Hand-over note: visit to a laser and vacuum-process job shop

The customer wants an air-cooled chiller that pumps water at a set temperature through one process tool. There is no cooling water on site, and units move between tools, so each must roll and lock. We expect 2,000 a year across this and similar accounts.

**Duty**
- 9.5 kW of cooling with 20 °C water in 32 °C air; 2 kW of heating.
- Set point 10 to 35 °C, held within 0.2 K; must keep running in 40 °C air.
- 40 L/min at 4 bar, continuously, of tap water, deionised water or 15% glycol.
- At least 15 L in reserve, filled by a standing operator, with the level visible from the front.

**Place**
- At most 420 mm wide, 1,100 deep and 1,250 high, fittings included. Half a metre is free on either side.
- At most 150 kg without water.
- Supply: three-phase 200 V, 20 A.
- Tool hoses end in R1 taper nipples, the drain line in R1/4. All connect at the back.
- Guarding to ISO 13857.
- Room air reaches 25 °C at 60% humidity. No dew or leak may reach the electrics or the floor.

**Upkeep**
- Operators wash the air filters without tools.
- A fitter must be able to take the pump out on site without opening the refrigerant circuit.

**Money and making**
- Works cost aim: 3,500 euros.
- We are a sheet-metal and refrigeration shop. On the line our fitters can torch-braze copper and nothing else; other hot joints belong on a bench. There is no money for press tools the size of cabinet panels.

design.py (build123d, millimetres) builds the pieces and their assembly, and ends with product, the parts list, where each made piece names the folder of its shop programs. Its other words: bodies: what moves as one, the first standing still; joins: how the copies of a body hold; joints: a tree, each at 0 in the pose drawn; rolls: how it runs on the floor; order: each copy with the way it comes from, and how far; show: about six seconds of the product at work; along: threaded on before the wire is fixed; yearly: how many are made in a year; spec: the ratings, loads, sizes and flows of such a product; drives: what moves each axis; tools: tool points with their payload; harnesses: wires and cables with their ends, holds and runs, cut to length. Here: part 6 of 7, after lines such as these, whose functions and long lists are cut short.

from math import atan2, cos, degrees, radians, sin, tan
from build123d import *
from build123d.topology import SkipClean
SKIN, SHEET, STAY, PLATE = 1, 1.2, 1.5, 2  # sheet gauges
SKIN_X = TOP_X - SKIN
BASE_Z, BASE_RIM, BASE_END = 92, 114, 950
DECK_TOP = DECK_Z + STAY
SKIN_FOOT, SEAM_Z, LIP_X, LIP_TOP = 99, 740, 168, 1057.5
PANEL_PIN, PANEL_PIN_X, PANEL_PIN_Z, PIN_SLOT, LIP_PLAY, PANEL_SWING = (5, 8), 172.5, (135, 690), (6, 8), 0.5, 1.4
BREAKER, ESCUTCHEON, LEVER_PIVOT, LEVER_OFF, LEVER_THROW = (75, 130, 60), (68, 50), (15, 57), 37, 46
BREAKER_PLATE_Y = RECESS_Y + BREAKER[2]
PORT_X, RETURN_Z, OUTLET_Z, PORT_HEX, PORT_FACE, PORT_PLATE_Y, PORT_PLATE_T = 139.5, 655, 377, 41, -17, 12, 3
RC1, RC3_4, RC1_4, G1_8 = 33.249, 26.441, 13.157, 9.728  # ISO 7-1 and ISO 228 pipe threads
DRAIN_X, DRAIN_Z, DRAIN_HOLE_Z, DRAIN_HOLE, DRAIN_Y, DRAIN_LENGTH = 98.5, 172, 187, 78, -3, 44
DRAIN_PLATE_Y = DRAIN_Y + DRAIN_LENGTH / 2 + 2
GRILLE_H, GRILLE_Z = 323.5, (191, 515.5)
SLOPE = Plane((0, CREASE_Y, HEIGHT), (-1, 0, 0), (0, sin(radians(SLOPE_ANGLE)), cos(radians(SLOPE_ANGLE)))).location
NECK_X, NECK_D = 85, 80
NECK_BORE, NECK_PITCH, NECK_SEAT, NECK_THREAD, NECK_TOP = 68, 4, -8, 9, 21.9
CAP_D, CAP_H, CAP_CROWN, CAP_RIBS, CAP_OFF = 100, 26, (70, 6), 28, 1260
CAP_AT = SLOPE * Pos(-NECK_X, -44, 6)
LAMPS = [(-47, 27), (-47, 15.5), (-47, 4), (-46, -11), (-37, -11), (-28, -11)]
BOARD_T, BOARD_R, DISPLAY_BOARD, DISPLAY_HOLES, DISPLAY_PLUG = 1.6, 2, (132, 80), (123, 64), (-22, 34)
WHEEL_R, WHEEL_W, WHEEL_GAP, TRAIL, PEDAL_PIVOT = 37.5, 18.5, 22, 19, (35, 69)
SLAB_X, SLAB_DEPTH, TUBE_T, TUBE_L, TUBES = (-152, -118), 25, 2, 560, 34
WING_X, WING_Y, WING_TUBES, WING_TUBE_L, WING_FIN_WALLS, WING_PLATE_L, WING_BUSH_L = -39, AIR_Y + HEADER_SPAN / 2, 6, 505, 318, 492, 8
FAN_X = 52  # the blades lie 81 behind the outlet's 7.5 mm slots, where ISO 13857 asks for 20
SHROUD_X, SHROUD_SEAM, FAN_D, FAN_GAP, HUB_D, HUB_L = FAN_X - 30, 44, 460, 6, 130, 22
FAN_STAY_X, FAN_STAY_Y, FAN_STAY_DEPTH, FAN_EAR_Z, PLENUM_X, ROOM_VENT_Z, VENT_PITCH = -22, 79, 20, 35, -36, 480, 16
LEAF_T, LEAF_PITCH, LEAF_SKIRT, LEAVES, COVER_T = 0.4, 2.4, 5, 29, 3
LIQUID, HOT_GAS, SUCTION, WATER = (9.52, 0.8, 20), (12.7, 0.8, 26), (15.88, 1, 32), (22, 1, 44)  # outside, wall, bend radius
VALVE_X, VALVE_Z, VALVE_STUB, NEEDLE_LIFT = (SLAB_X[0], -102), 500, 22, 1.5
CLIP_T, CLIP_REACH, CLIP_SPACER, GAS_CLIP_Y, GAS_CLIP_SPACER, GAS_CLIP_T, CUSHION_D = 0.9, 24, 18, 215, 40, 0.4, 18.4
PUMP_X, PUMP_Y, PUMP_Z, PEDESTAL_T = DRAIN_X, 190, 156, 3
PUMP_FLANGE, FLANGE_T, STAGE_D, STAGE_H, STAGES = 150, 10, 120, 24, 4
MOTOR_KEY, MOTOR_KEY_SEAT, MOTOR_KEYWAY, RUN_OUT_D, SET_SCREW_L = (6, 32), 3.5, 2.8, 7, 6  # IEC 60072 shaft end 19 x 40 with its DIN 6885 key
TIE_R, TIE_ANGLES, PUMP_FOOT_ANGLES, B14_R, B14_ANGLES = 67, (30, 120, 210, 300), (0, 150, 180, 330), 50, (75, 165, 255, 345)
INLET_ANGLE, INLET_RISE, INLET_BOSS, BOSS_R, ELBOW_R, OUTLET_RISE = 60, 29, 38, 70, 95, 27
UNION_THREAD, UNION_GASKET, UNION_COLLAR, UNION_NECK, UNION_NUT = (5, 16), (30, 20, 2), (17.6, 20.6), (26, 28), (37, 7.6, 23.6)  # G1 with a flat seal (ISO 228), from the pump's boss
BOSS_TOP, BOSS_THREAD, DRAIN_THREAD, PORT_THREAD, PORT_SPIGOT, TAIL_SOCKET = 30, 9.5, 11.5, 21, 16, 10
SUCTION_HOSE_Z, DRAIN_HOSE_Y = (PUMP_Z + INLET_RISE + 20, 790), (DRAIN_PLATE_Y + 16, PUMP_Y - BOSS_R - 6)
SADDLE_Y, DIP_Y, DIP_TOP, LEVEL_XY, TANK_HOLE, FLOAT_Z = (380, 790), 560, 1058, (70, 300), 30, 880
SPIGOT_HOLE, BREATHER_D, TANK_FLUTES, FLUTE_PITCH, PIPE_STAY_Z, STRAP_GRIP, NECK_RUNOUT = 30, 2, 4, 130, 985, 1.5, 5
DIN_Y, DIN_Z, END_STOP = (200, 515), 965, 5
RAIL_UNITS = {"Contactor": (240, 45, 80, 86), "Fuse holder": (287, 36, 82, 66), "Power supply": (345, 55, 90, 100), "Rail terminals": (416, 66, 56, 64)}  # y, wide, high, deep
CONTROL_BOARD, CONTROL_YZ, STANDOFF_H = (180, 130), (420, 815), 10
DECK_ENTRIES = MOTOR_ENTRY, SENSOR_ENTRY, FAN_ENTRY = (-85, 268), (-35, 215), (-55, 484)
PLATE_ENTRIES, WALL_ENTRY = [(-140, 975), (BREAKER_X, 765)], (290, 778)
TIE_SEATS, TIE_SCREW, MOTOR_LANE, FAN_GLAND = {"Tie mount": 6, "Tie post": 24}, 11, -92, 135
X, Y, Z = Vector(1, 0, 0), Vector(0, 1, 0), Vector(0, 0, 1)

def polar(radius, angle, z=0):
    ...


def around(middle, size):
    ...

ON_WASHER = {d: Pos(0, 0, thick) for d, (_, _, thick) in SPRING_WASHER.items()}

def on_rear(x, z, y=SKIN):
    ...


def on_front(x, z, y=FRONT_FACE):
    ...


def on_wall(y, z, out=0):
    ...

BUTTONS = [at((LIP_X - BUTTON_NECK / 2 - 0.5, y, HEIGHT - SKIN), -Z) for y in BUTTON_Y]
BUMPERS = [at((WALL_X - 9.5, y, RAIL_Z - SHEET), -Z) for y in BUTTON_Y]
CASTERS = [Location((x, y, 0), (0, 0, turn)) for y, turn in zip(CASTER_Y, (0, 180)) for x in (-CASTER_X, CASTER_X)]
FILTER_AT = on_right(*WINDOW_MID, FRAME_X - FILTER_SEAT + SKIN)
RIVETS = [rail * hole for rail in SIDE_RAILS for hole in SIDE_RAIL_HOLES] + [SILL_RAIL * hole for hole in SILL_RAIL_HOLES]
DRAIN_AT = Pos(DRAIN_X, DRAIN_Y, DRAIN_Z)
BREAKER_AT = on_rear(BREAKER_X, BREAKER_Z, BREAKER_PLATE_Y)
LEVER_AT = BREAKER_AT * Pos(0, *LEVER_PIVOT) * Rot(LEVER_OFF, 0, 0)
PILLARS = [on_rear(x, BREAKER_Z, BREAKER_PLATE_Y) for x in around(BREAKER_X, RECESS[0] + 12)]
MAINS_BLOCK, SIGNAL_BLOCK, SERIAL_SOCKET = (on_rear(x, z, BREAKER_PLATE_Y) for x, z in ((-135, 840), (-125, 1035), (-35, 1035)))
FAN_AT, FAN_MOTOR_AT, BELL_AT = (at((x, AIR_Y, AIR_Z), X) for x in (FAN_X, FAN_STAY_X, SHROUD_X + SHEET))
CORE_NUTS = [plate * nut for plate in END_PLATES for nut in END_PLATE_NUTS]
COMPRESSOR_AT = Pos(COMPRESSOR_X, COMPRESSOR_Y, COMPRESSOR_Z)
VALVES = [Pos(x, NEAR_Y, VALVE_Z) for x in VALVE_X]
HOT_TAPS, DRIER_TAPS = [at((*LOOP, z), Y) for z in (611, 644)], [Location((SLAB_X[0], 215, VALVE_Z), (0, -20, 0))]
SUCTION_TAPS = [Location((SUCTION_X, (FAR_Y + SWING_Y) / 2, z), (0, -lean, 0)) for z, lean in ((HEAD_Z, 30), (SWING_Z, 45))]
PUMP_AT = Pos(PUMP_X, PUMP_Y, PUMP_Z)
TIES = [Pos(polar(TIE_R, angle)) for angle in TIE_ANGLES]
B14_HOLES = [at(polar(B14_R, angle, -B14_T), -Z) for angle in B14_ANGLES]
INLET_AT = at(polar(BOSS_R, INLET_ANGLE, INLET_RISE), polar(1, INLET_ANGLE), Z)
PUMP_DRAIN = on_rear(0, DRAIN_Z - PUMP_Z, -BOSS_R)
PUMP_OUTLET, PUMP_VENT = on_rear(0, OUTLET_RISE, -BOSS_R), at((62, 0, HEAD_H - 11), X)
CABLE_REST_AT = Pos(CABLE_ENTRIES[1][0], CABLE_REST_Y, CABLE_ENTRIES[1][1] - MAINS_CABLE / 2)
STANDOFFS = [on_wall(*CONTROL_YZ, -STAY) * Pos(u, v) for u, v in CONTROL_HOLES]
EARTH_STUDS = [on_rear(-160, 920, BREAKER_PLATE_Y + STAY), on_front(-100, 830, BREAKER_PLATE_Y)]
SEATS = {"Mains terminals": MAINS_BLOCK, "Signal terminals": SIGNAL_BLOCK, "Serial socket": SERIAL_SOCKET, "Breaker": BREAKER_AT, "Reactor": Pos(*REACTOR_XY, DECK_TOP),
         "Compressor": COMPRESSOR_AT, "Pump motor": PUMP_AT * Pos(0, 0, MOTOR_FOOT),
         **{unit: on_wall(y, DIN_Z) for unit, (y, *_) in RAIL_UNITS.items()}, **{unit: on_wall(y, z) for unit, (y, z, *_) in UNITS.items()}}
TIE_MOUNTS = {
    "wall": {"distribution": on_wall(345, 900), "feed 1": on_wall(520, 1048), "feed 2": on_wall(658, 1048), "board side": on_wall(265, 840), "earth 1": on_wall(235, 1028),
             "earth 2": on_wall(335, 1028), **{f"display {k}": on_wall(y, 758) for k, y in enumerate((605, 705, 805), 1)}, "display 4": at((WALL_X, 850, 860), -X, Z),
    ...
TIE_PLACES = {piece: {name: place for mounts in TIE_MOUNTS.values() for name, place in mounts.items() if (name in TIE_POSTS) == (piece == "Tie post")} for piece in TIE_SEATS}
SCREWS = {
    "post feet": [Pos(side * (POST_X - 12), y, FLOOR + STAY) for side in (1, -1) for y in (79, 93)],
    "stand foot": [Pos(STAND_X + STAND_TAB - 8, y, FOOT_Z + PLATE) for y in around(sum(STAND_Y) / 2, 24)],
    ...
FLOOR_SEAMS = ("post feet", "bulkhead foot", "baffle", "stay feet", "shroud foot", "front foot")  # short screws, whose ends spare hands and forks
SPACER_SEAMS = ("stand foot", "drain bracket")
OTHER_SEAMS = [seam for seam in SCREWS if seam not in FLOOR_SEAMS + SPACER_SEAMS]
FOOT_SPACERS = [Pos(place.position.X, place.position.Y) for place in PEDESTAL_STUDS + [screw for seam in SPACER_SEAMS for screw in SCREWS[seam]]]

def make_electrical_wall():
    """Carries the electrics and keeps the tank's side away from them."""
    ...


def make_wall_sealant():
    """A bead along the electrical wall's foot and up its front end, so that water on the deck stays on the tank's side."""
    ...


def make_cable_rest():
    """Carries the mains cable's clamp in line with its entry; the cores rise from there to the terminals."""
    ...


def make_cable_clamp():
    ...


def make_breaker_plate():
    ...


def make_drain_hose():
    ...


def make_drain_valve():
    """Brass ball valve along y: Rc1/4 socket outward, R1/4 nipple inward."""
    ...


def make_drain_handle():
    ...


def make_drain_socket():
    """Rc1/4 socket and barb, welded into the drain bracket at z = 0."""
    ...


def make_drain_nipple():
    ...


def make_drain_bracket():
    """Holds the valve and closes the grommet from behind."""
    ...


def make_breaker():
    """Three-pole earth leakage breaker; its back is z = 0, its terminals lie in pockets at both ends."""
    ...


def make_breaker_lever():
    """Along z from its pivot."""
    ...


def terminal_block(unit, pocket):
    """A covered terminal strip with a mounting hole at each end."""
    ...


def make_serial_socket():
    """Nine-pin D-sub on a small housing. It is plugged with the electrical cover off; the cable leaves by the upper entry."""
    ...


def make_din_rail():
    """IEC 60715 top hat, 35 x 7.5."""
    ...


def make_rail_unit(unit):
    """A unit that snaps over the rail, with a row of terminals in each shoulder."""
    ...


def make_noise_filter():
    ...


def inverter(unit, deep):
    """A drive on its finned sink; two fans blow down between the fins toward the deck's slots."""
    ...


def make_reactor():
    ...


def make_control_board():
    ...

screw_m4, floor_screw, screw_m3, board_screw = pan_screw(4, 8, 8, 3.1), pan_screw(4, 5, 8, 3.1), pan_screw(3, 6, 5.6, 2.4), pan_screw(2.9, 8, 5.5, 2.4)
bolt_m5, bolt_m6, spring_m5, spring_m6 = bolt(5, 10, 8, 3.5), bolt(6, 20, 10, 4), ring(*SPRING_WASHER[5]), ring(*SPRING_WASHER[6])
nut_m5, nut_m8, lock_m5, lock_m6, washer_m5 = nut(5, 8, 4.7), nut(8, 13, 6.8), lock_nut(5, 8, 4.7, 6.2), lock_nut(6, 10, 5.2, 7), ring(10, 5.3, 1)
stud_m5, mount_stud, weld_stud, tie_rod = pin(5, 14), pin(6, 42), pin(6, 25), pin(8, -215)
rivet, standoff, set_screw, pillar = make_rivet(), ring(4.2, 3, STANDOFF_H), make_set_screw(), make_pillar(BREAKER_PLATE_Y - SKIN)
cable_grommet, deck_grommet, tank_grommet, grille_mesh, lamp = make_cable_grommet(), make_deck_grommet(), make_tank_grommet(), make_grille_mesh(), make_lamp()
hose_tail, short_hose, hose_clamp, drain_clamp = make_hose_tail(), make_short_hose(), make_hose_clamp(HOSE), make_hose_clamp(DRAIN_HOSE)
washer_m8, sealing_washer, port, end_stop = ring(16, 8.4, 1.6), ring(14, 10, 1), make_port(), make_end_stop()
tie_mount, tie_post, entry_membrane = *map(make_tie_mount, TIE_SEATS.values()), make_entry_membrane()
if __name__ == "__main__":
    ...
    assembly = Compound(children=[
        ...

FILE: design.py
        DRAIN_AT * make_drain_valve(),  # Drain valve-1
        DRAIN_AT * make_drain_handle(),  # Drain handle-1
        on_front(DRAIN_X, DRAIN_Z, DRAIN_PLATE_Y) * make_drain_socket(),  # Drain socket-1
        Location() * make_drain_bracket(),  # Drain bracket-1
        on_front(DRAIN_X, DRAIN_Z, DRAIN_HOSE_Y[0]) * make_drain_hose(),  # Drain hose-1
        *[on_rear(DRAIN_X, DRAIN_Z, y) * drain_clamp for y in (DRAIN_HOSE_Y[0] + 7, DRAIN_HOSE_Y[1] - 7)],  # Drain clamp
        on_rear(DRAIN_X, DRAIN_Z, PUMP_Y - BOSS_R) * make_drain_nipple(),  # Drain nipple-1

        Location() * make_electrical_wall(),  # Electrical wall-1
        Location() * make_breaker_plate(),  # Breaker plate-1
        Location() * make_wall_sealant(),  # Wall sealant-1
        CABLE_REST_AT * make_cable_rest(),  # Cable rest-1
        CABLE_REST_AT * make_cable_clamp(),  # Cable clamp-1
        *[Pos(x, y, DECK_TOP) * deck_grommet for x, y in DECK_ENTRIES],  # Wiring grommet
        *[on_rear(x, z, BREAKER_PLATE_Y) * deck_grommet for x, z in PLATE_ENTRIES],  # Wiring grommet
        *[on_wall(y, z) * deck_grommet for y, z in [WALL_ENTRY]],  # Wiring grommet
        BREAKER_AT * make_breaker(),  # Breaker-1
        LEVER_AT * make_breaker_lever(),  # Breaker lever-1
        *[place * pillar for place in PILLARS],  # Pillar
        MAINS_BLOCK * terminal_block("Mains terminals", 10),  # Mains terminals-1
        SIGNAL_BLOCK * terminal_block("Signal terminals", 4),  # Signal terminals-1
        SERIAL_SOCKET * make_serial_socket(),  # Serial socket-1
        on_wall(sum(DIN_Y) / 2, DIN_Z) * make_din_rail(),  # DIN rail-1
        SEATS["Contactor"] * make_rail_unit("Contactor"),  # Contactor-1
        SEATS["Fuse holder"] * make_rail_unit("Fuse holder"),  # Fuse holder-1
        SEATS["Power supply"] * make_rail_unit("Power supply"),  # Power supply-1
        SEATS["Rail terminals"] * make_rail_unit("Rail terminals"),  # Rail terminals-1
        *[SEATS[unit] * Pos(side * (RAIL_UNITS[unit][1] + END_STOP) / 2, 0) * end_stop for unit, side in (("Contactor", 1), ("Rail terminals", -1))],  # End stop
        SEATS["Noise filter"] * make_noise_filter(),  # Noise filter-1
        SEATS["Compressor inverter"] * inverter("Compressor inverter", 150),  # Compressor inverter-1
        SEATS["Pump inverter"] * inverter("Pump inverter", 135),  # Pump inverter-1
        SEATS["Reactor"] * make_reactor(),  # Reactor-1
        *[place * standoff for place in STANDOFFS],  # Standoff
        on_wall(*CONTROL_YZ, STANDOFF_H - STAY) * make_control_board(),  # Control board-1
        *[place * Pos(0, 0, STANDOFF_H + BOARD_T) * screw_m3 for place in STANDOFFS],  # Board screw
        *[place * tie_mount for place in TIE_PLACES["Tie mount"].values()],  # Tie mount
        *[place * tie_post for place in TIE_PLACES["Tie post"].values()],  # Tie post
        *[place * stud_m5 for place in EARTH_STUDS],  # Earth stud
        *[place * Pos(0, 0, STAY + 1) * spring_m5 for place in EARTH_STUDS],  # Earth washer
        *[place * Pos(0, 0, STAY + 1) * ON_WASHER[5] * nut_m5 for place in EARTH_STUDS],  # Earth nut
    ])


# ======== The product

GALVANISED, MILD_STEEL, STAINLESS, PLATE_STEEL = "galvanised steel DX51D", "mild steel S235", "stainless steel 304", "stainless steel 316"
CLAD, BRAZING_BAR, GRID_SHEET, HUB_BAR = "aluminium 3003 brazing sheet", "aluminium 6063-T6", "aluminium 5052-H32", "aluminium 6061-T6"
HEADER_TUBE = "aluminium 3003-H14"  # welded tube of 3003 clad with 4343
WHITE, BLUE, GREY, BLACK = "#e4e2dc paint", "#1c5fc4 plastic", "#8d9093 paint", "#1b1b1d plastic"
CASTER = "twin-wheel swivel castor 75 mm, plate 64 x 64, 100 kg"
COMPRESSOR = "hermetic rotary compressor R410A with DC inverter motor 200 V 3 kW, 22 cm3, with accumulator"
PUMP_MOTOR = "three-phase motor IEC 80 B14, 200 V 1.1 kW, 3500 rpm, keyed shaft 19 x 40, drive-end bearing 6204 locked"
FAN_MOTOR = "brushless fan motor 200 V 400 W with built-in driver, 1400 rpm, isolated 0 to 10 V speed input (stands under 1 V) and open-collector tacho"
VALVE = "electronic expansion valve with stepper motor actuator, orifice 3 mm, 500 steps"
DRAIN_VALVE, LEVEL_SWITCH = "brass ball valve Rc1/4 with wing handle", "float level switch, reed contact 24 V"
MAIN_SWITCH, SHAFT_SEAL = "earth leakage breaker switch, 3 poles 200 V 30 A 30 mA", "mechanical shaft seal 16 mm, carbon on ceramic, EPDM"


def made(material, finish, *names, **more):
    return {name: {"folder": name.lower().replace(" ", "_"), "material": material, "finish": finish, **more} for name in names}


def standard(part, *names):
    return {name: {"bought": part} for name in names}


def bought(part, finish, grams, **more):
    return {"bought": part, "finish": finish, "grams": grams, **more}


def thread(male, d, pitch, span, place=Location()):
    start, end = (list((place * Pos(0, 0, z)).position) for z in span)
    return {"male": male, "d": d, "pitch": pitch, "from": start, "to": end}


def copies(piece, count, first=1):
    return [f"{piece}-{k}" for k in range(first, first + count)]


def joined(how, host, *others):
    return [[other, host, how] for other in others]


def chain(how, *names):
    return [[a, b, how] for a, b in zip(names, names[1:])]


def joint(name, kind, place, axis, on="frame", **more):
    return {"name": name, "type": kind, "on": on, "moves": name, "at": list(place.position), "axis": list(axis), **more}


def put(way, travel, *names):
    return {"put": list(names), "from": list(way), "travel": travel}


def lead(moves, *names):
    return {"put": list(names), "path": [list(move) for move in moves]}


def group(name, first, *steps):
    return {"group": name, "steps": [{"put": first}, *steps]}


def screw_up(*names, beside=None, back=30):
    """A step for each screw of these seams; beside is the way from which it is brought under a flange."""
    kinds = ("Floor screw", FLOOR_SEAMS), ("Spacer screw", SPACER_SEAMS), ("Screw", OTHER_SEAMS)
    every = {piece: [(seam, place) for seam in kind for place in SCREWS[seam]] for piece, kind in kinds}
    screws = [(f"{piece}-{k}", Plane(place).z_dir) for piece, places in every.items() for k, (seam, place) in enumerate(places, 1) if seam in names]
    return [put(way, 10, name) if beside is None else lead([back * way, beside], name) for name, way in screws]


def tie_mounts(sheet):
    """The steps that screw a sheet's tie mounts on."""
    return [put(Plane(place).z_dir, 10, copy) for name, copy, place in TIE_COPIES if name in TIE_MOUNTS[sheet]] + screw_up(f"{sheet} ties")


def wound(*names):
    return [{"put": [name], "in_place": "wound"} for name in names]


def singly(way, travel, *names):
    return [put(way, travel, name) for name in names]


NECK_WAY = Plane(SLOPE).z_dir
FINS, FLAT_TUBES = copies("Fin", 2 * TUBES + 2), copies("Flat tube", 2 * TUBES)
HEADERS = [*copies("Rear header", 2), "Front header-1", "Corner header-1"]
WING_FINS, WING_WALLS = copies("Wing fin", WING_TUBES + 1), ["Wing plate-1", *copies("Wing tube", WING_TUBES), "Wing plate-2"]
STACK = ["Gas cover-1", *[f"{kind} plate-{k + 1}" for k in range(LEAVES // 2) for kind in ("Gas", "Water")], "Last plate-1", "Water cover-1"]
TIE_COPIES = [(name, f"{piece}-{k}", place * Pos(0, 0, TIE_SEATS[piece])) for piece, places in TIE_PLACES.items() for k, (name, place) in enumerate(places.items(), 1)]
ON_RAIL = ["Contactor-1", "Fuse holder-1", "Power supply-1", "Rail terminals-1", *copies("End stop", 2)]

pieces = {
    **made(GALVANISED, WHITE, "Top cover", "Left panel", "Upper right panel", "Lower right panel", "Side rail", "Sill rail", "Skirt", "Front frame"),
    **made(GALVANISED, GREY, "Base", "Anchor bracket", "Rear panel", "Electrical cover", "Breaker surround", "Fill blank", "Overflow blank", "Facility blank"),
    **made(GALVANISED, "zinc steel", "Left post", "Right post", "Bulkhead", "Skirt stay", "Deck", "Top rail", "Shroud", "Air baffle", "Fan stay", "Evaporator stand",
           "Evaporator hanger", "Pump pedestal", "Pump stay", "Tank saddle", "Tank strap", "Pipe stay", "Electrical wall", "Breaker plate", "Cable rest", "Bezel stay"),
    **made(MILD_STEEL, WHITE, "Cover button"),
    **made(GRID_SHEET, "#77777a paint", "Filter grid"),
    **made("ABS", BLUE, "Bezel", "Upper grille", "Lower grille"),
    **made("ABS", "#ebe6e0 plastic", "Front cover"),
    **made("ABS", "#ece4cf plastic", "Handle"),
    **made("ABS", BLACK, "Filter frame"),
    **made("PP", BLACK, "Bell mouth", "Drip tray"),
    **made("PP-GF30", "#b9bbbd plastic", "Propeller"),
    **made("PP", "white plastic", "Fill cap", threads=[thread(False, NECK_D, NECK_PITCH, (NECK_THREAD, 21))]),
    **made("HDPE", "#eef0f2 plastic", "Tank neck", threads=[thread(True, NECK_D, NECK_PITCH, (NECK_RUNOUT, NECK_TOP))]),
    **made("HDPE", "#eef0f2 plastic", "Tank", "Tank spigot"),
    **made("PTFE", "white plastic", "Interstage ring"),
    **made("PET", "clear", "Overlay"),
    **made("PVC", "grey plastic", "Spill tube"),
    **made("silicone", "#a9c6f2 plastic", "Key mat"),
    **made("rubber EPDM", "black rubber", "Cap gasket", "Neck seal"),
    **made("rubber EPDM", "black rubber", "Short hose", "Suction hose", "Drain hose"),  # cut from hose with a textile braid, 10 bar
    **made("rubber EPDM", "#77797c rubber", "Entry membrane"),
    **made("foam", "dark grey foam", "Air seal", "Wing seal", "Deck seal", "Upper jacket", "Lower jacket", "Rear pad", "Front pad"),
    **made("FR4", "green plastic", "Display board", "Control board"),
    **made(CLAD, "aluminium", "Fin", "Wing fin", "End plate", "Wing plate", "Header plug"),
    **made(HEADER_TUBE, "aluminium", "Rear header", "Front header", "Corner header", "Wing header"),
    **made(BRAZING_BAR, "aluminium", "Crossover", "Long crossover", "Wing bush", "Gas stub", "Liquid stub"),
    **made(PLATE_STEEL, "stainless steel", "Gas plate", "Water plate", "Last plate", "Gas cover", "Water cover", "Water nozzle", "Feed nozzle", "Suction nozzle"),
    **made("copper", "copper", "Discharge pipe", "Condenser pipe", "Drier pipe", "Strainer pipe", "Bypass pipe", "Expansion pipe", "Hot gas pipe", "Feed pipe", "Suction pipe"),
    **made(STAINLESS, "stainless steel", "Stage casing", "Impeller", "Return guide", "Pump shaft", "Seal spacer", "Port plate", "Delivery pipe", "Inlet pipe",
           "Outlet pipe", "Return pipe", "Dip pipe", "Hose tail", "Drain bracket", "Dew plate"),
    **made(STAINLESS, "stainless steel", "Pump casing", threads=[*[thread(False, 8, 1.25, (0, FLANGE_T), tie) for tie in TIES], thread(False, RC3_4, 25.4 / 14, (0, -16), INLET_AT),
                                                                 thread(False, RC1_4, 25.4 / 19, (0, -DRAIN_THREAD), PUMP_DRAIN)]),
    **made(STAINLESS, "stainless steel", "Pump head", threads=[thread(False, G1_8, 25.4 / 28, (0, -11), PUMP_VENT)]),
    **made(STAINLESS, "stainless steel", "Sensor boss", threads=[thread(False, G1_8, 25.4 / 28, (BOSS_TOP, BOSS_TOP - BOSS_THREAD))]),
    **made(STAINLESS, "stainless steel", "Drain socket", threads=[thread(False, RC1_4, 25.4 / 19, (-1, DRAIN_THREAD - 1))]),
    **made(STAINLESS, "stainless steel", "Port", threads=[thread(False, RC1, 25.4 / 11, (PORT_PLATE_Y - PORT_FACE, PORT_PLATE_Y - PORT_FACE - PORT_THREAD))]),
    **made("aluminium A356", "aluminium", "Motor stool"),
    **made(HUB_BAR, "aluminium", "Fan hub"),
    **standard("ISO7045 M4x8", "Screw"),
    **standard("ISO7045 M4x5", "Floor screw"),
    **standard("ISO7045 M4x20", "Spacer screw"),
    **standard("ISO7045 M3x6", "Blank screw", "Board screw"),
    **standard("TAPPING 2.9x8", "Display screw"),
    **standard("TAPPING 2.9x13", "Boss screw"),
    **standard("ISO4017 M5x10", "Fan bolt"),
    **standard("ISO4017 M6x12", "Stay bolt"),
    **standard("ISO4017 M6x20", "Pump bolt", "Motor bolt"),
    **standard("ISO4032 M5", "Caster nut", "Anchor nut", "Earth nut"),
    **standard("ISO4032 M8", "Tie nut"),
    **standard("ISO7040 M5", "Pedestal nut"),
    **standard("ISO7040 M6", "Mount nut", "Evaporator nut"),
    **standard("ISO7040 M8", "Propeller nut"),
    **standard("ISO7089 M5", "Caster washer"),
    **standard("ISO7089 M6", "Evaporator washer"),
    **standard("ISO7089 M8", "Tie washer"),
    **standard("STUD M5x14", "Caster stud", "Anchor stud", "Earth stud"),
    **standard("STUD M5x30", "Pedestal stud"),
    **standard("STUD M6x42", "Mount stud"),
    **standard("ROD M8x215", "Tie rod"),
    **standard("RIVET 3x2", "Rivet"),
    **standard("CLINCH M4", "Clinch nut"),
    **standard("CLINCH M5", "Fan nut"),
    **standard("CLINCH M6", "Pump nut"),
    **standard("FOOT 16x10", "Cover bumper"),
    **standard("STANDOFF M3x10", "Standoff"),
    **standard("MAGNET 15x3", "Grille magnet"),
    **standard("MAGNET 8x3", "Filter magnet"),
    "Ear nut": {"bought": "CLINCH M4", "material": STAINLESS, "finish": "stainless steel"},  # they go through the furnace
    "Pump O-ring": {"bought": "ORING 106x2", "material": "rubber EPDM"},

    "Set screw": bought("set screw with cup point ISO 4029 M6x6, 45H, zinc flake", "zinc steel", 0.9, threads=[thread(True, 6, 1, (0, 1 - SET_SCREW_L))]),  # set with thread locker
    "Motor key": bought("parallel key DIN 6885 A 6 x 6 x 32", "steel", 9, material="steel C45"),
    "Gap shim": bought("shim ring DIN 988 14 x 20, 0.3 to 1.7 thick as gauged", "stainless steel", 1.3, material=STAINLESS),
    "Impeller nut": {"bought": "ISO7040 M10", "material": STAINLESS, "finish": "stainless steel"},
    "Impeller washer": {"bought": "ISO7089 M10", "material": STAINLESS, "finish": "stainless steel"},
    **{name: bought("lock washer DIN 127 B 5", "zinc steel", 0.4) for name in ("Fan washer", "Earth washer")},
    **{name: bought("lock washer DIN 127 B 6", "stainless steel", 0.8, material=STAINLESS) for name in ("Pump washer", "Motor washer")},
    "Fan key": bought("parallel key DIN 6885 A 4 x 4 x 16", "steel", 2, material="steel C45"),
    "Propeller washer": bought("large washer ISO 7093 M8", "zinc steel", 6),
    "Mount washer": bought("large washer 6.4 x 25 x 1.5", "zinc steel", 5),
    "Mount sleeve": bought("steel spacer sleeve 9 x 6.4 x 29.5", "zinc steel", 7),
    "Foot spacer": bought("steel spacer sleeve 12 x 5.3 x 15", "zinc steel", 11),
    "Rubber mount": bought("compressor mounting grommet 30 x 30", "black rubber", 15, material="rubber NR"),
    "Evaporator stud": bought("weld stud M6x25", "stainless steel", 5, material=STAINLESS, threads=[thread(True, 6, 1, (1, 25))]),
    "Evaporator spacer": bought("plastic spacer 14 x 6.4 x 10", BLACK, 1.6, material="PA6-GF30"),
    "Panel pin": bought("weld pin ISO 13918 UT 5 x 8", "steel", 1.3, material=MILD_STEEL),
    "Pillar": bought("hexagon spacer M4 x 89, male and female", "zinc steel", 29, threads=[thread(True, 4, 0.7, (0, -8)), thread(False, 4, 0.7, (89, 79))]),
    "Clip spacer": bought("hexagon spacer M4 x 18, male and female", "zinc steel", 5, threads=[thread(True, 4, 0.7, (0, -8)), thread(False, 4, 0.7, (CLIP_SPACER, CLIP_SPACER - 10))]),
    "Gas clip spacer": bought("hexagon spacer M4 x 40, male and female", "zinc steel", 13,
                              threads=[thread(True, 4, 0.7, (0, -8)), thread(False, 4, 0.7, (GAS_CLIP_SPACER, GAS_CLIP_SPACER - 10))]),
    "Gas clip": bought("stainless P-clip 18", "stainless steel", 6, flexible=True),
    "Clip cushion": bought("self-fusing silicone rubber tape 12 x 0.5, 0.3 m", "black rubber", 2, material="silicone"),
    "Cable clamp": bought("two-screw saddle clamp for cable of 16 to 20", "zinc steel", 10),
    "Wall sealant": bought("polyurethane seam sealant, 15 ml", "grey rubber", 18, material="rubber PU"),
    "Drier clip": bought("stainless P-clip 32", "stainless steel", 12),
    "Dip clip": bought("stainless P-clip 34", "stainless steel", 13),
    "Caster plate": bought(CASTER, "zinc steel", 150),
    "Caster body": bought(CASTER, BLACK, 90),
    "Caster wheels": bought(CASTER, BLACK, 190),
    "Caster pedal": bought(CASTER, "#2c2c2f plastic", 15),
    "Cable grommet": bought("cable grommet for a 50 mm hole", "black rubber", 12, material="rubber EPDM"),
    "Drain grommet": bought("sleeve grommet for a 78 mm hole", "black rubber", 45, material="rubber EPDM"),
    "Wiring grommet": bought("cable grommet for a 32 mm hole", "black rubber", 5, material="rubber EPDM"),
    "Tank grommet": bought("pipe grommet 22 mm for a 30 mm hole", "black rubber", 6, material="rubber EPDM"),
    "Hose grommet": bought("open grommet for a 42 mm hole", "black rubber", 6, material="rubber EPDM"),
    "Filter mesh": bought("dust filter mesh, open-cell, cut to size", "#29282a plastic", 40, material="foam"),
    "Grille mesh": bought("dust filter mesh, open-cell, 290 x 271", "#141416 plastic", 12, material="foam"),
    "Flat tube": bought("multiport aluminium tube 25 x 2 x 560", "aluminium", 43, material="aluminium 3003-H14"),  # the temper as bought
    "Wing tube": bought("multiport aluminium tube 25 x 2 x 505", "aluminium", 39, material="aluminium 3003-H14"),
    **{f"{line} {piece}": bought(f"copper to aluminium transition tube {size[0]}, with shrink sleeve", finish, grams, material=material)
       for line, size, weights in (("Gas", HOT_GAS, (6, 15, 2)), ("Liquid", LIQUID, (7, 15, 1)))
       for (piece, finish, material), grams in zip((("transition", "aluminium", "aluminium 3003-H14"), ("tail", "copper", "copper"), ("sleeve", "black rubber", "rubber FKM")), weights)},
    **{f"{line} saddle": bought(f"copper branch saddle {size[0]} x 6.35", "copper", grams, material="copper")
       for line, size, grams in (("Discharge", HOT_GAS, 7), ("Liquid", LIQUID, 6), ("Suction", SUCTION, 8))},
    **{name: bought(f"closed-cell foam insulation tape 3 x 50, {metres} m", "black foam", round(12 * metres), material="foam") for name, metres in (
        ("Evaporator jacket", 9.2), ("Valve lagging", 0.3), ("Suction lagging", 0.55), ("Expansion lagging", 0.25), ("Delivery lagging", 0.45), ("Inlet lagging", 0.5), ("Outlet lagging", 0.6),
        ("Return lagging", 0.4), ("Dip lagging", 2.4), ("Riser lagging", 2.5), ("Accumulator lagging", 4.3), ("Feed lagging", 0.15), ("Pump lagging", 1.8), ("Hose lagging", 0.35))},
    "Fan motor": bought(FAN_MOTOR, "aluminium", 3000),
    "Fan rotor": bought(FAN_MOTOR, "steel", 1000, threads=[thread(True, 8, 1.25, (FAN_X - FAN_STAY_X + HUB_L, FAN_X - FAN_STAY_X + HUB_L + 12))]),
    "Compressor": bought(COMPRESSOR, "black paint", 16500),
    "Compressor rotor": bought(COMPRESSOR, "steel", 2800),
    "Bypass tee": bought("copper tee 12.7 x 12.7 x 9.52", "copper", 18, material="copper"),
    "Feed tee": bought("copper tee 9.52", "copper", 13, material="copper"),
    "Drier": bought("spun copper filter drier 32 mm, 9.52 sockets", "copper", 170, material="copper"),
    "Strainer": bought("spun copper strainer 19 mm, 100 mesh, 9.52 sockets", "copper", 40, material="copper"),
    "Expansion valve": bought(VALVE, "brass", 90),
    "Valve needle": bought(VALVE, "stainless steel", 20),
    "Valve coil": bought("clip-on stepper coil 12 V 6 W for the expansion valve", BLACK, 130),
    "Pressure switch": bought("high-pressure switch 4.15 MPa, 24 V, copper tail", "brass", 50),
    "Gas pressure sensor": bought("refrigerant pressure sensor 0 to 5 MPa, 5 V, copper tail", "brass", 50),
    "Charging valve": bought("charging valve 1/4 flare with cap, copper tail", "brass", 25),
    "Suction sensor": bought("thermistor 10 k on a copper saddle", "copper", 6),
    "Discharge sensor": bought("thermistor 100 k, 150 C, on a copper saddle", "copper", 6),
    "Pump motor": bought(PUMP_MOTOR, "#3a3d42 paint", 7800, threads=[thread(False, 6, 1, (-8, -20), hole) for hole in B14_HOLES]),
    "Pump rotor": bought(PUMP_MOTOR, "steel", 3000),
    "Seal seat": bought(SHAFT_SEAL, "white ceramic", 6),
    "Seat cup": bought(SHAFT_SEAL, "black rubber", 1.5, material="rubber EPDM"),
    "Seal head": bought(SHAFT_SEAL, "blackened steel", 25),
    "Foot bush": bought("carbon bush 8 x 14 x 14", BLACK, 3, material="graphite"),
    "Flinger": bought("rubber flinger disc 16 x 40", "black rubber", 3, material="rubber NBR"),
    "Vent plug": bought("hexagon plug G1/8", "stainless steel", 11, material=STAINLESS, threads=[thread(True, G1_8, 25.4 / 28, (0, -8))]),
    "Sealing washer": bought("sealing washer DIN 7603 A 10 x 14", "copper", 0.7, material="copper"),
    "Suction elbow": bought("stainless hose elbow R3/4 x 25", "stainless steel", 160, material=STAINLESS, threads=[thread(True, RC3_4, 25.4 / 14, (0, -13))]),
    "Union nipple": bought("stainless weld nipple G1, flat face, tail 22", "stainless steel", 55, material=STAINLESS, threads=[thread(True, RC1, 25.4 / 11, UNION_THREAD)]),
    "Union liner": bought("stainless weld liner for a G1 nut, socket 22", "stainless steel", 18, material=STAINLESS),
    "Union nut": bought("brass union nut G1", "brass", 45, material="brass CW617N", threads=[thread(False, RC1, 25.4 / 11, (UNION_NUT[1], UNION_COLLAR[1]))]),
    "Union gasket": bought("flat gasket 30 x 20 x 2", "black rubber", 1, material="rubber EPDM"),
    "Drain nipple": bought("brass hose nipple R1/4 x 9", "brass", 22, threads=[thread(True, RC1_4, 25.4 / 19, (0, -9))]),
    "Hose clamp": bought("worm-drive hose clip 25 to 40", "stainless steel", 13),
    "Drain clamp": bought("worm-drive hose clip 10 to 16", "stainless steel", 10),
    "Water sensor": bought("Pt100 temperature sensor G1/8", "stainless steel", 25, threads=[thread(True, G1_8, 25.4 / 28, (0, -8))]),
    "Water pressure sensor": bought("pressure sensor 0 to 1 MPa, 5 V, G1/8", "stainless steel", 60, threads=[thread(True, G1_8, 25.4 / 28, (0, -8))]),
    "Level switch": bought(LEVEL_SWITCH, "white plastic", 25, material="PP"),
    "Float": bought(LEVEL_SWITCH, "white plastic", 4, material="PP"),
    "Drain valve": bought(DRAIN_VALVE, "brass", 70, threads=[thread(male, RC1_4, 25.4 / 19, (end, end - 10), on_rear(0, 0, 0)) for male, end in zip((True, False), around(0, DRAIN_LENGTH))]),
    "Drain handle": bought(DRAIN_VALVE, "#77797c plastic", 15),
    "Breaker": bought(MAIN_SWITCH, "#85878a plastic", 700),
    "Breaker lever": bought(MAIN_SWITCH, "#c9cacc plastic", 5),
    "Mains terminals": bought("covered terminal block, 4 ways 600 V 50 A", "#85878a plastic", 110),
    "Signal terminals": bought("terminal block, 12 ways 24 V", "#85878a plastic", 50),
    "Serial socket": bought("D-sub 9 socket in a housing, RS-232C and RS-485", "#85878a plastic", 20),
    "DIN rail": bought("DIN rail 35 x 7.5 x 315", "zinc steel", 110),
    "Contactor": bought("contactor, 3 poles 32 A, coil 24 V", "#55585c plastic", 420),
    "Fuse holder": bought("fuse holder, 2 poles with 10 x 38 fuses 6 A", "#d9d9d6 plastic", 130),
    "Power supply": bought("power supply 200 V to 24 V 75 W", "aluminium", 480),
    "Rail terminals": bought("rail terminals 6 mm2, 8 ways of four conductors each, 3 of them earthed to the rail", "#9a9c9e plastic", 220),
    "End stop": bought("snap-on end stop for 35 mm rail, 5 wide", "#9a9c9e plastic", 5, material="PA6"),
    "Noise filter": bought("three-phase noise filter 250 V 30 A", "zinc steel", 1400),
    "Compressor inverter": bought("inverter 200 V 3.7 kW with heat sink and cooling fans", "#3b3e44 plastic", 3000),
    "Pump inverter": bought("inverter 200 V 1.5 kW with heat sink and cooling fans", "#3b3e44 plastic", 1600),
    "Tie mount": bought("screw-down cable tie mount 12 x 22", "white plastic", 1, material="PA6"),
    "Tie post": bought("screw-down cable tie standoff, 24 high", "white plastic", 3, material="PA6"),
    "Large readout": bought("LED display, 4 digits of 14 mm, 2 V 20 mA", "#35322f plastic", 8),
    "Small readout": bought("LED display, 4 digits of 10 mm, 2 V 20 mA", "#35322f plastic", 5),
    "Lamp": bought("indicator LED of 3 mm on a spacer, 2 V 10 mA", "white plastic", 0.2),
    "Reactor": bought("DC reactor 1.5 mH 20 A", "blackened steel", 2600),
}

bodies = {
    "frame": ["Base-1"],
    "fan": ["Fan rotor-1", "Fan key-1", "Fan hub-1", "Propeller-1", "Propeller washer-1", "Propeller nut-1"],
    "pump": ["Pump rotor-1", "Motor key-1", "Pump shaft-1", "Seal head-1", "Seal spacer-1", "Gap shim-1", "Flinger-1", "Impeller washer-1", "Impeller nut-1",
             *copies("Impeller", STAGES), *copies("Set screw", 2)],
    "compressor": ["Compressor rotor-1"],
    "cooling valve": ["Valve needle-1"],
    "heating valve": ["Valve needle-2"],
    "cap": ["Fill cap-1", "Cap gasket-1"],
    "breaker": ["Breaker lever-1"],
    "drain": ["Drain handle-1"],
    "float": ["Float-1"],
    "filter": ["Filter frame-1", "Filter grid-1", "Filter mesh-1", *copies("Filter magnet", 4)],
    "lower grille": ["Lower grille-1", "Grille mesh-1", *copies("Grille magnet", 4)],
    "upper grille": ["Upper grille-1", "Grille mesh-2", *copies("Grille magnet", 4, 5)],
    **{f"swivel {k}": [f"Caster body-{k}"] for k in range(1, 5)},
    **{f"wheel {k}": [f"Caster wheels-{k}"] for k in range(1, 5)},
    **{f"brake {k}": [f"Caster pedal-{k}"] for k in (1, 2)},
}

joins = [
    *joined("press", "Base-1", *copies("Caster stud", 16), *copies("Anchor stud", 4), *copies("Pedestal stud", 4), *copies("Mount stud", 3)),
    *joined("press", "Electrical wall-1", *copies("Standoff", len(STANDOFFS))),
    *joined("press", "Breaker plate-1", *copies("Earth stud", 2)),
    *joined("press", "Pump pedestal-1", *copies("Pump nut", 4)),
    *joined("press", "Pump stay-1", "Pump nut-5"),
    *joined("press", "Fan stay-1", *copies("Fan nut", 2)),
    *joined("press", "Fan stay-2", *copies("Fan nut", 2, 3)),
    *joined("weld", "Top cover-1", *copies("Cover button", len(BUTTONS))),
    *joined("glue", "Electrical wall-1", *copies("Cover bumper", len(BUMPERS))),
    *joined("snap", "Left panel-1", "Handle-1", "Handle-2"),
    *joined("snap", "Upper right panel-1", "Handle-3", "Handle-4"),
    *joined("snap", "Electrical cover-1", "Handle-5"),
    *joined("snap", "DIN rail-1", *ON_RAIL),
    *joined("glue", "Filter frame-1", "Filter grid-1", *copies("Filter magnet", 4)),
    *joined("glue", "Filter grid-1", "Filter mesh-1"),
    *joined("glue", "Lower grille-1", *bodies["lower grille"][1:]),
    *joined("glue", "Upper grille-1", *bodies["upper grille"][1:]),
    *joined("glue", "Bezel-1", "Overlay-1", "Neck seal-1"),
    *joined("weld", "Left panel-1", *copies("Panel pin", 2)),
    *[[f"Entry membrane-{k}", f"Cable grommet-{k}", "glue"] for k in (1, 2)],
    *joined("overmould", "Fan hub-1", "Propeller-1"),
    *joined("rests", "Base-1", "Drip tray-1"),
    *joined("glue", "Suction hose-1", "Riser lagging-1"),
    *joined("glue", "Last plate-1", "Evaporator jacket-1"),
    *joined("glue", "Expansion valve-1", "Valve lagging-1"),
    *[[f"{name} lagging-1", f"{name} pipe-1", "glue"] for name in ("Suction", "Expansion", "Delivery", "Inlet", "Outlet", "Return", "Dip")],
    ["Accumulator lagging-1", "Compressor-1", "glue"], ["Feed lagging-1", "Feed tee-1", "glue"], *joined("glue", "Pump lagging-1", *copies("Stage casing", STAGES)),
    *[[f"Hose lagging-{k}", f"Short hose-{k}", "glue"] for k in (1, 2)],
    ["Clip cushion-1", "Gas tail-1", "press"], ["Gas clip-1", "Clip cushion-1", "clamp"], ["Drier clip-1", "Drier-1", "clamp"], ["Dip clip-1", "Dip lagging-1", "clamp"], ["Flinger-1", "Pump shaft-1", "press"],
    *joined("glue", "Bulkhead-1", "Air seal-1"),
    *joined("glue", "Front frame-1", "Air seal-2", *copies("Wing seal", 2)),
    *joined("glue", "Deck-1", "Deck seal-1", "Spill tube-1", "Wall sealant-1"),
    *joined("solder", "Display board-1", "Large readout-1", "Small readout-1", *copies("Lamp", len(LAMPS))),
    # The tank's jacket is glued at its butt seams; saddles and straps hold the tank through it
    *joined("glue", "Lower jacket-1", "Upper jacket-1", "Rear pad-1", "Front pad-1"),
    *joined("glue", "Upper jacket-1", "Rear pad-1", "Front pad-1"),
    # The condenser goes through the furnace in one piece
    *[join for k, tube in enumerate(FLAT_TUBES) for join in joined("braze", tube, *FINS[k + k // TUBES:][:2], *HEADERS[k // TUBES::2])],
    *joined("braze", "End plate-1", *HEADERS, FINS[TUBES], FINS[-1]),
    *joined("braze", "End plate-2", *HEADERS, FINS[0], FINS[TUBES + 1]),
    *[[plug, host, "braze"] for plug, host in zip(copies("Header plug", 8), 2 * HEADERS)],
    *[join for k, fin in enumerate(WING_FINS) for join in joined("braze", fin, *WING_WALLS[k:k + 2])],
    *[join for k in (1, 2) for join in joined("braze", f"Wing header-{k}", *WING_WALLS, f"Wing bush-{k}", f"Header plug-{k + 8}")],
    *joined("braze", "Crossover-1", "Wing bush-1", "Corner header-1"), *joined("braze", "Long crossover-1", "Wing bush-2", *HEADERS[2:]),
    ["Liquid stub-1", "Rear header-1", "braze"], ["Gas stub-1", "Rear header-2", "braze"],
    *joined("press", "End plate-1", *copies("Clinch nut", 4)),
    *joined("press", "End plate-2", *copies("Clinch nut", 4, 5)),
    *[join for k in (1, 2) for join in joined("press", f"Wing plate-{k}", *copies("Ear nut", 2, 2 * k - 1))],
    # So does the evaporator, with copper foil between its plates
    *chain("braze", *STACK),
    *joined("braze", "Gas cover-1", "Feed nozzle-1", "Suction nozzle-1"),
    *joined("braze", "Water cover-1", *copies("Water nozzle", 2)),
    *joined("weld", "Water cover-1", *copies("Evaporator stud", 4)),
    # Refrigerant pipes are silver brazed by torch under nitrogen, never soft soldered
    *chain("solder", "Compressor-1", "Discharge pipe-1", "Bypass tee-1", "Condenser pipe-1", "Gas tail-1"),
    *chain("solder", "Liquid tail-1", "Drier-1", "Drier pipe-1", "Expansion valve-1", "Expansion pipe-1", "Feed tee-1", "Feed pipe-1", "Feed nozzle-1"),
    *chain("solder", "Bypass tee-1", "Strainer pipe-1", "Strainer-1", "Bypass pipe-1", "Expansion valve-2", "Hot gas pipe-1", "Feed tee-1"),
    *joined("solder", "Suction pipe-1", "Suction nozzle-1", "Compressor-1"),
    *chain("solder", "Gas pressure sensor-2", "Suction saddle-1", "Suction pipe-1", "Suction saddle-2", "Charging valve-2"),
    *chain("solder", "Pressure switch-1", "Discharge saddle-1", "Discharge pipe-1", "Discharge saddle-2", "Gas pressure sensor-1"),
    *chain("solder", "Drier pipe-1", "Liquid saddle-1", "Charging valve-1"),
    ["Discharge sensor-1", "Discharge pipe-1", "solder"],  # the thermistor is slid into its well afterwards
    # The transitions' aluminium ends are TIG welded to the condenser on the bench, so that only copper is joined to copper in the machine
    ["Gas transition-1", "Gas stub-1", "weld"], ["Liquid transition-1", "Liquid stub-1", "weld"],
    *[[f"{line} sleeve-1", f"{line} transition-1", "press"] for line in ("Gas", "Liquid")],  # shrunk on
    ["Valve coil-1", "Expansion valve-1", "clamp"], ["Valve coil-2", "Expansion valve-2", "clamp"], ["Suction sensor-1", "Suction pipe-1", "glue"],
    # Water pipes are TIG welded in their sockets
    ["Union nipple-1", "Pump head-1", "weld"], *chain("weld", "Union liner-1", "Delivery pipe-1", "Hose tail-1"),
    *chain("weld", "Hose tail-2", "Inlet pipe-1", "Water nozzle-1"),
    *chain("weld", "Water nozzle-2", "Outlet pipe-1", "Port-2", "Port plate-1", "Port-1", "Return pipe-1", "Hose tail-3"),
    *joined("weld", "Outlet pipe-1", "Sensor boss-1", "Sensor boss-2"),
    *joined("weld", "Dip pipe-1", "Hose tail-4", "Sensor boss-3"),
    ["Drain socket-1", "Drain bracket-1", "weld"], *joined("weld", "Tank-1", "Tank neck-1", "Tank spigot-1"),
    *chain("press", "Hose tail-1", "Short hose-1", "Hose tail-2"),
    *chain("press", "Hose tail-3", "Short hose-2", "Hose tail-4"),
    *chain("press", "Suction elbow-1", "Suction hose-1", "Tank spigot-1"),
    *chain("press", "Drain nipple-1", "Drain hose-1", "Drain socket-1"),
    *joined("clamp", "Short hose-1", "Hose clamp-1", "Hose clamp-2"),
    *joined("clamp", "Short hose-2", "Hose clamp-3", "Hose clamp-4"),
    *joined("clamp", "Suction hose-1", "Hose clamp-5", "Hose clamp-6"),
    *joined("clamp", "Drain hose-1", *copies("Drain clamp", 2)),
    *chain("press", "Seal seat-1", "Seat cup-1", "Pump head-1"),
    ["Foot bush-1", "Pump casing-1", "press"], ["Seal head-1", "Pump shaft-1", "press"], ["Level switch-1", "Tank grommet-2", "press"],
]

joints = [
    joint("fan", "hinge", FAN_AT, X),
    joint("pump", "hinge", PUMP_AT, Z),
    joint("compressor", "hinge", COMPRESSOR_AT, Z),
    # The needles turn as they rise
    *[joint(name, "slide", place, Z, range=[-NEEDLE_LIFT, NEEDLE_LIFT]) for name, place in zip(("cooling valve", "heating valve"), VALVES)],
    joint("cap", "screw", CAP_AT, NECK_WAY, range=[0, CAP_OFF], pitch=NECK_PITCH, comes_out=True),
    joint("breaker", "hinge", LEVER_AT, -X, range=[0, LEVER_THROW], holds_by=["Breaker-1", "Breaker lever-1"]),
    joint("drain", "hinge", DRAIN_AT, Z, range=[0, 90], holds_by=["Drain valve-1", "Drain handle-1"]),
    joint("float", "slide", Pos(*LEVEL_XY, FLOAT_Z), Z, range=[0, 10], holds_by="load"),
    joint("filter", "slide", FILTER_AT, -X, range=[0, 150], loose=True),
    *[joint(name, "slide", on_front(0, z + GRILLE_H / 2), Y, range=[0, 150], loose=True) for name, z in zip(("lower grille", "upper grille"), GRILLE_Z)],
    *[joint(f"swivel {k}", "hinge", place * Pos(0, 0, 65), Z) for k, place in enumerate(CASTERS, 1)],
    *[joint(f"wheel {k}", "hinge", place * Pos(0, TRAIL, WHEEL_R), X, f"swivel {k}") for k, place in enumerate(CASTERS, 1)],
    *[joint(f"brake {k}", "hinge", place * Pos(0, *PEDAL_PIVOT), X, f"swivel {k + 2}", range=[0, 20], holds_by=[f"Caster body-{k + 2}", f"Caster pedal-{k}"]) for k, place in enumerate(CASTERS[2:], 1)],
]

order = [
    {"put": ["Base-1"]},
    put(Z, 20, *copies("Caster stud", 16), *copies("Anchor stud", 4)), put(-Z, 50, *copies("Pedestal stud", 4), *copies("Mount stud", 3)),
    *[put(-Z, 30, f"Caster plate-{k}", f"Caster body-{k}", f"Caster wheels-{k}", *copies("Caster pedal", k > 2, k - 2)) for k in range(1, 5)],
    *[lead([-drop * Z, (30 if k % 4 > 1 else -30) * X], name) for piece, drop in (("Caster washer", 9.5), ("Caster nut", 8.2)) for k, name in enumerate(copies(piece, 16))],

    group("pump head", ["Pump head-1"], put(-Y, 20, "Union nipple-1"), put(-Z, 60, "Seat cup-1"), put(-Z, 60, "Seal seat-1"),
          put(X, 15, "Sealing washer-4"), put(X, 15, "Vent plug-1")),
    group("pump foot", ["Pump casing-1"], put(Z, 50, "Foot bush-1")),
    group("pedestal", ["Pump pedestal-1"], put(-Z, 10, *copies("Pump nut", 4))),
    group("pump stay", ["Pump stay-1"], put(-Y, 10, "Pump nut-5")),
    group("drain", ["Drain bracket-1"], put(Y, 10, "Drain socket-1"), put(Y, 30, "Drain hose-1"), put(Y, 90, *copies("Drain clamp", 2))),
    *[group(f"stage {k}", [f"Impeller-{k}"], *singly(Z, 20, f"Return guide-{k}", f"Interstage ring-{k}")) for k in range(1, STAGES + 1)],
    group("pump", ["Pump motor-1", "Pump rotor-1"],
          put(X, 10, "Motor key-1"), put(-Z, 50, "Pump shaft-1"), put(-X, 12, *copies("Set screw", 2)), put(-Z, 200, "Flinger-1"), put(-Z, 260, "Motor stool-1"),
          *[lead([-21 * Z, polar(50, angle)], name) for piece in ("Motor washer", "Motor bolt") for name, angle in zip(copies(piece, 4), B14_ANGLES)],
          put(-Z, 300, "@pump head"), put(-Z, 200, "Seal head-1"), put(-Z, 200, "Seal spacer-1"), put(-Z, 160, "Gap shim-1"),
          *[put(-Z, 160, name) for k in range(STAGES, 0, -1) for name in (f"Pump O-ring-{k + 1}", f"@stage {k}", f"Stage casing-{k}")],
          put(-Z, 40, "Impeller washer-1"), put(-Z, 40, "Impeller nut-1"), put(-Z, 50, "Pump O-ring-1"), put(-Z, 60, "@pump foot"), put(-Z, 220, *copies("Tie rod", 4)),
          lead([16 * Z, 60 * Y], "@pump stay"),
          *[lead([16 * Z, polar(30, angle)], name) for piece in ("Tie washer", "Tie nut") for name, angle in zip(copies(piece, 4), TIE_ANGLES)],
          put(polar(1, INLET_ANGLE), 20, "Suction elbow-1"), put(-Y, 15, "Drain nipple-1"), *wound("Pump lagging-1")),
    put(Z, 60, "Drip tray-1"), put(Z, 40, *copies("Foot spacer", len(FOOT_SPACERS))),
    put(Z, 100, "@pedestal"), *singly(Z, 30, *copies("Pedestal nut", 4)), put(Z, 100, "@drain"), *screw_up("drain bracket", beside=150 * X),
    group("compressor", ["Compressor-1", "Compressor rotor-1"], put(-Z, 15, *copies("Rubber mount", 3)), put(-Z, 35, *copies("Mount sleeve", 3))),
    put(Z, 100, "@compressor"), put(Z, 15, *copies("Mount washer", 3)), put(Z, 15, *copies("Mount nut", 3)),

    group("evaporator", STACK[:1], *[put(X, 10, plate) for plate in STACK[1:]], put(X, 10, *copies("Water nozzle", 2)), put(-X, 10, "Feed nozzle-1", "Suction nozzle-1")),
    group("outlet pipe", ["Outlet pipe-1"], put(Z, 10, "Sensor boss-1", "Sensor boss-2")),
    group("ports", ["Port plate-1"], put(-Y, 20, *copies("Port", 2)), put(Y, 20, "Return pipe-1"), put(Z, 20, "Hose tail-3")),
    group("pipework", ["@evaporator"],
          put(X, 10, *copies("Evaporator stud", 4)), put(X, 20, "Inlet pipe-1"), put(-Z, 20, "Hose tail-2"), put(X, 20, "@outlet pipe"), put(-Y, 20, "@ports"),
          put(-X, 20, "Suction pipe-1"),
          *[put(Plane(place).z_dir, 10, name) for place, name in zip(2 * SUCTION_TAPS, (*copies("Suction saddle", 2), "Gas pressure sensor-2", "Charging valve-2"))],
          put(-X, 20, "Feed pipe-1"), put(-X, 20, "Feed tee-1"), put(Z, 20, "Hot gas pipe-1"), put(-X, 20, "Expansion pipe-1"),
          *[put(Z, 15, f"Expansion valve-{k}", f"Valve needle-{k}") for k in (1, 2)],
          put(Y, 15, "Bypass pipe-1"), *singly(Z, 15, "Strainer-1", "Strainer pipe-1", "Bypass tee-1"), put(-X, 10, "Condenser pipe-1"), put(X, 10, "Discharge pipe-1"),
          put(Y, 10, *copies("Discharge saddle", 2), "Discharge sensor-1"), put(Y, 10, "Pressure switch-1", "Gas pressure sensor-1"),
          put(X, 27, *copies("Evaporator spacer", 4)), *wound("Evaporator jacket-1"), *singly(X, 17, "Evaporator stand-1", "Evaporator hanger-1"),
          *singly(X, 20, *copies("Evaporator washer", 4), *copies("Evaporator nut", 4))),
    put(Z, 600, "@pipework"), *screw_up("stand foot", beside=180 * X),
    put(-Z, 40, "Short hose-1"), lead([-170 * Z, 150 * X], "Hose clamp-1", "Hose clamp-2"),
    group("delivery pipe", ["Delivery pipe-1"], put(Z, 20, "Hose tail-1"), *singly(Y, 25, "Union nut-1", "Union liner-1", "Union gasket-1"), *wound("Delivery lagging-1")),
    lead([-110 * Z, 150 * X], "@delivery pipe"), lead([25 * Y, 250 * X], "@pump"),
    *[lead([22 * Z, polar(20, angle)], name) for piece in ("Pump washer", "Pump bolt") for name, angle in zip(copies(piece, 4), PUMP_FOOT_ANGLES)],
    *wound("Inlet lagging-1", "Outlet lagging-1", "Return lagging-1", "Hose lagging-1"),
    put(Z, 10, *copies("Sealing washer", 2)), put(Z, 35, "Water sensor-1", "Water pressure sensor-1"),
    put(Z, 40, "Suction hose-1"), put(Z, 600, "Hose clamp-5"), *wound("Riser lagging-1"),

    group("front headers", ["Front header-1"], put(X, 10, "Long crossover-1"), put(X, 60, "Corner header-1"), put(X, 10, "Crossover-1")),
    *[group(f"wing plate {k}", [f"Wing plate-{k}"], put(-Y, 10, *copies("Ear nut", 2, 2 * k - 1))) for k in (1, 2)],
    group("wing", ["Wing header-1"], put(Z, 20, *WING_WALLS[1:-1]), put(Z, 20, "Wing header-2"), put(Y, 30, *WING_FINS), put(-X, 30, "@wing plate 1"), put(X, 30, "@wing plate 2"),
          put(X, 20, *copies("Header plug", 2, 9)), put(-X, 10, *copies("Wing bush", 2))),
    group("core", ["@front headers"], put(-Y, 20, *FLAT_TUBES), put(-Y, 20, *HEADERS[:2]), put(-X, 30, *FINS[:TUBES + 1]), put(X, 30, *FINS[TUBES + 1:]),
          put(Z, 15, "End plate-1"), put(-Z, 15, "End plate-2"), put(Z, 10, *copies("Header plug", 4)), put(-Z, 10, *copies("Header plug", 4, 5)),
          put(-Y, 10, "Gas stub-1", "Liquid stub-1"), put(X, 15, "@wing")),
    group("condenser", ["@core"], *[put(Plane(place).z_dir, 3, name) for name, place in zip(copies("Clinch nut", 8), CORE_NUTS)]),
    group("bulkhead", ["Bulkhead-1"], put(Y, 20, "Air seal-1"), put(-Y, 10, "Clip spacer-1"), *tie_mounts("bulkhead"), put(Y, 30, "@condenser"), *screw_up("core rear"),
          *[put(-Y, 15, f"{line} transition-1", f"{line} tail-1", f"{line} sleeve-1") for line in ("Gas", "Liquid")],
          put(Z, 15, "Drier-1"), put(Z, 90, "Drier clip-1"), *screw_up("drier clip"), put(Z, 15, "Drier pipe-1"),
          *singly(Plane(DRIER_TAPS[0]).z_dir, 10, "Liquid saddle-1", "Charging valve-1")),
    lead([260 * Y, 700 * Z], "@bulkhead"), *screw_up("bulkhead foot", beside=300 * X), lead([10 * Z, 130 * X, 20 * Z, 200 * X], "Air baffle-1"), *screw_up("baffle"),
    *singly(Y, 20, "Pump washer-5", "Stay bolt-1"),
    put(Z, 45, *copies("Valve coil", 2)), put(Y, 15, "Suction sensor-1"), *wound("Suction lagging-1", "Expansion lagging-1", "Valve lagging-1", "Feed lagging-1", "Accumulator lagging-1"),
    *wound("Clip cushion-1"), {"put": ["Gas clip-1"], "in_place": "opened"},
    *[step for k in (1, 2) for step in (group(f"stay {k}", [f"Fan stay-{k}"], put(-X, 25, *copies("Fan nut", 2, 2 * k - 1))), put(Z, 700, f"@stay {k}"))],
    *screw_up("stay feet", beside=80 * Y), lead([22 * Y, 700 * Z], "Shroud-1"), *screw_up("shroud foot", "shroud rear", beside=180 * X),
    put(X, 250, "Fan motor-1", "Fan rotor-1"), put(X, 15, *copies("Fan washer", 4)), put(X, 15, *copies("Fan bolt", 4)),
    put(Y, 10, "Fan key-1"), group("propeller", ["Fan hub-1"], put(X, 60, "Propeller-1")),
    put(X, 150, "@propeller"), put(X, 20, "Propeller washer-1"), put(X, 20, "Propeller nut-1"), put(X, 150, "Bell mouth-1"), *screw_up("bell mouth"),
    group("front frame", ["Front frame-1"], *singly(-Y, 20, "Air seal-2", *copies("Wing seal", 2))),
    lead([13 * Y, 700 * Z], "@front frame"), *screw_up("front foot", "core front", "wing", "shroud front"), put(Y, 30, "Skirt stay-1"), *screw_up("skirt stay"),
    put(-Z, 20, *copies("Anchor bracket", 2)), put(-Z, 15, *copies("Anchor nut", 4)),
    lead([22 * Z, 50 * X], "Left post-1"), lead([22 * Z, -50 * X], "Right post-1"), *screw_up("post feet", "port plate"),
    group("deck", ["Deck-1"], put(-Z, 20, "Deck seal-1", "Gas clip spacer-1"), *tie_mounts("deck")),
    lead([-1.5 * Y, 320 * Z], "@deck"), *screw_up("post heads", "bulkhead head", "stay heads", "shroud head", "deck front", "hanger", "gas clip"),
    put(Z, 15, *copies("Wiring grommet", 3)), put(Z, 70, *copies("Hose grommet", 2)), put(Z, 650, "Spill tube-1"),

    group("electrics", ["Electrical wall-1"], put(X, 20, *copies("Standoff", len(STANDOFFS))), put(-X, 15, "Wiring grommet-6"), *tie_mounts("wall"),
          put(-X, 20, "DIN rail-1", "Noise filter-1", "Compressor inverter-1", "Pump inverter-1", "Control board-1"),
          *screw_up("rail", "units"), put(-X, 10, *copies("Board screw", len(STANDOFFS))), *singly(-X, 20, *ON_RAIL)),
    put(Z, 350, "@electrics"), *screw_up("wall foot"), {"put": ["Wall sealant-1"], "in_place": "poured"}, put(Z, 100, "Reactor-1"), *screw_up("reactor"),
    group("breaker plate", ["Breaker plate-1"], put(Y, 20, "Earth stud-1"), put(-Y, 20, "Earth stud-2"), *tie_mounts("plate")),
    lead([5 * Z, -2 * X, -120 * Y], "@breaker plate"), *screw_up("breaker plate foot", "breaker plate side"), put(-Y, 15, *copies("Wiring grommet", 2, 4)),
    put(Z, 350, "Cable rest-1"), *screw_up("cable rest"), put(Z, 300, "Cable clamp-1"), *screw_up("cable clamp"),
    put(-Y, 100, "Breaker-1", "Breaker lever-1"), put(-Y, 100, "Mains terminals-1", "Signal terminals-1", "Serial socket-1"), *screw_up("breaker", "terminals"),
    put(-Y, 15, *copies("Pillar", 2)),

    put(Z, 100, *copies("Tank saddle", 2)), *screw_up("saddles"), put(Z, 30, "Hose clamp-6"), put(Z, 200, "Dew plate-1"), *screw_up("dew plate"),
    group("tank", ["Tank-1"], put(NECK_WAY, 15, "Tank neck-1"), put(-Z, 10, "Tank spigot-1"), put(Z, 15, *copies("Tank grommet", 2)),
          put(Z, 210, "Upper jacket-1"), put(-Z, 160, "Lower jacket-1"), put(-Y, 10, "Rear pad-1"), put(Y, 80, "Front pad-1"), put(Z, 140, "Level switch-1", "Float-1")),
    put(Z, 320, "@tank"), put(Z, 300, *copies("Tank strap", 2)), *screw_up("straps"),
    put(Z, 40, "Short hose-2"), put(Z, 110, "Hose clamp-3", "Hose clamp-4"),
    group("dip pipe", ["Dip pipe-1"], put(-Z, 160, "Dip clip-1"), put(-Z, 20, "Hose tail-4"), put(-X, 10, "Sensor boss-3"), put(-X, 10, "Sealing washer-3"), put(-X, 35, "Water sensor-2"),
          *wound("Dip lagging-1")),
    put(X, 20, "Pipe stay-1"), *screw_up("pipe stay"), put(Z, 200, "@dip pipe"), *screw_up("dip clip"), *wound("Hose lagging-2"),
    put(Z, 30, "Top rail-1"), *screw_up("top rail"),
    *singly(-Y, 20, "Earth washer-1", "Earth nut-1"), *singly(Y, 20, "Earth washer-2", "Earth nut-2"),

    group("rear panel", ["Rear panel-1"], put(Y, 10, "Fill blank-1", "Overflow blank-1", *copies("Facility blank", 2)), *screw_up("blanks"),
          put(-Y, 10, *copies("Blank screw", 2)), put(Y, 10, "Drain grommet-1")),
    put(-Y, 60, "@rear panel"), *screw_up("rear left", "rear right", "rear head"),
    put(-Y, 50, "Drain valve-1", "Drain handle-1"),  # the handle is taken off while the valve is screwed in
    group("electrical cover", ["Electrical cover-1"], put(Y, 10, "Breaker surround-1"), *screw_up("surround"), put(-Y, 15, *copies("Cable grommet", 2)),
          put(Y, 10, *copies("Entry membrane", 2)), put(-Y, 25, "Handle-5")),
    put(-Y, 50, "@electrical cover"), *screw_up("electrical cover"),
    group("left panel", ["Left panel-1"], put(Y, 20, *copies("Panel pin", 2))),
    {**lead([-(PANEL_PIN[1] + 1) * Y, 40 * X], "@left panel"), "turn": {"at": [(LIP_X + SKIN_X) / 2, SKIN, BASE_Z], "axis": [0, 0, -1], "angle": PANEL_SWING}},
    *screw_up("left head", "left front"),
    put(X, 25, "Handle-1", "Handle-2"),
    group("lower right panel", ["Lower right panel-1"], put(X, 20, *copies("Side rail", 2)), put(X, 20, "Sill rail-1"), put(-X, 10, *copies("Rivet", len(RIVETS)))),
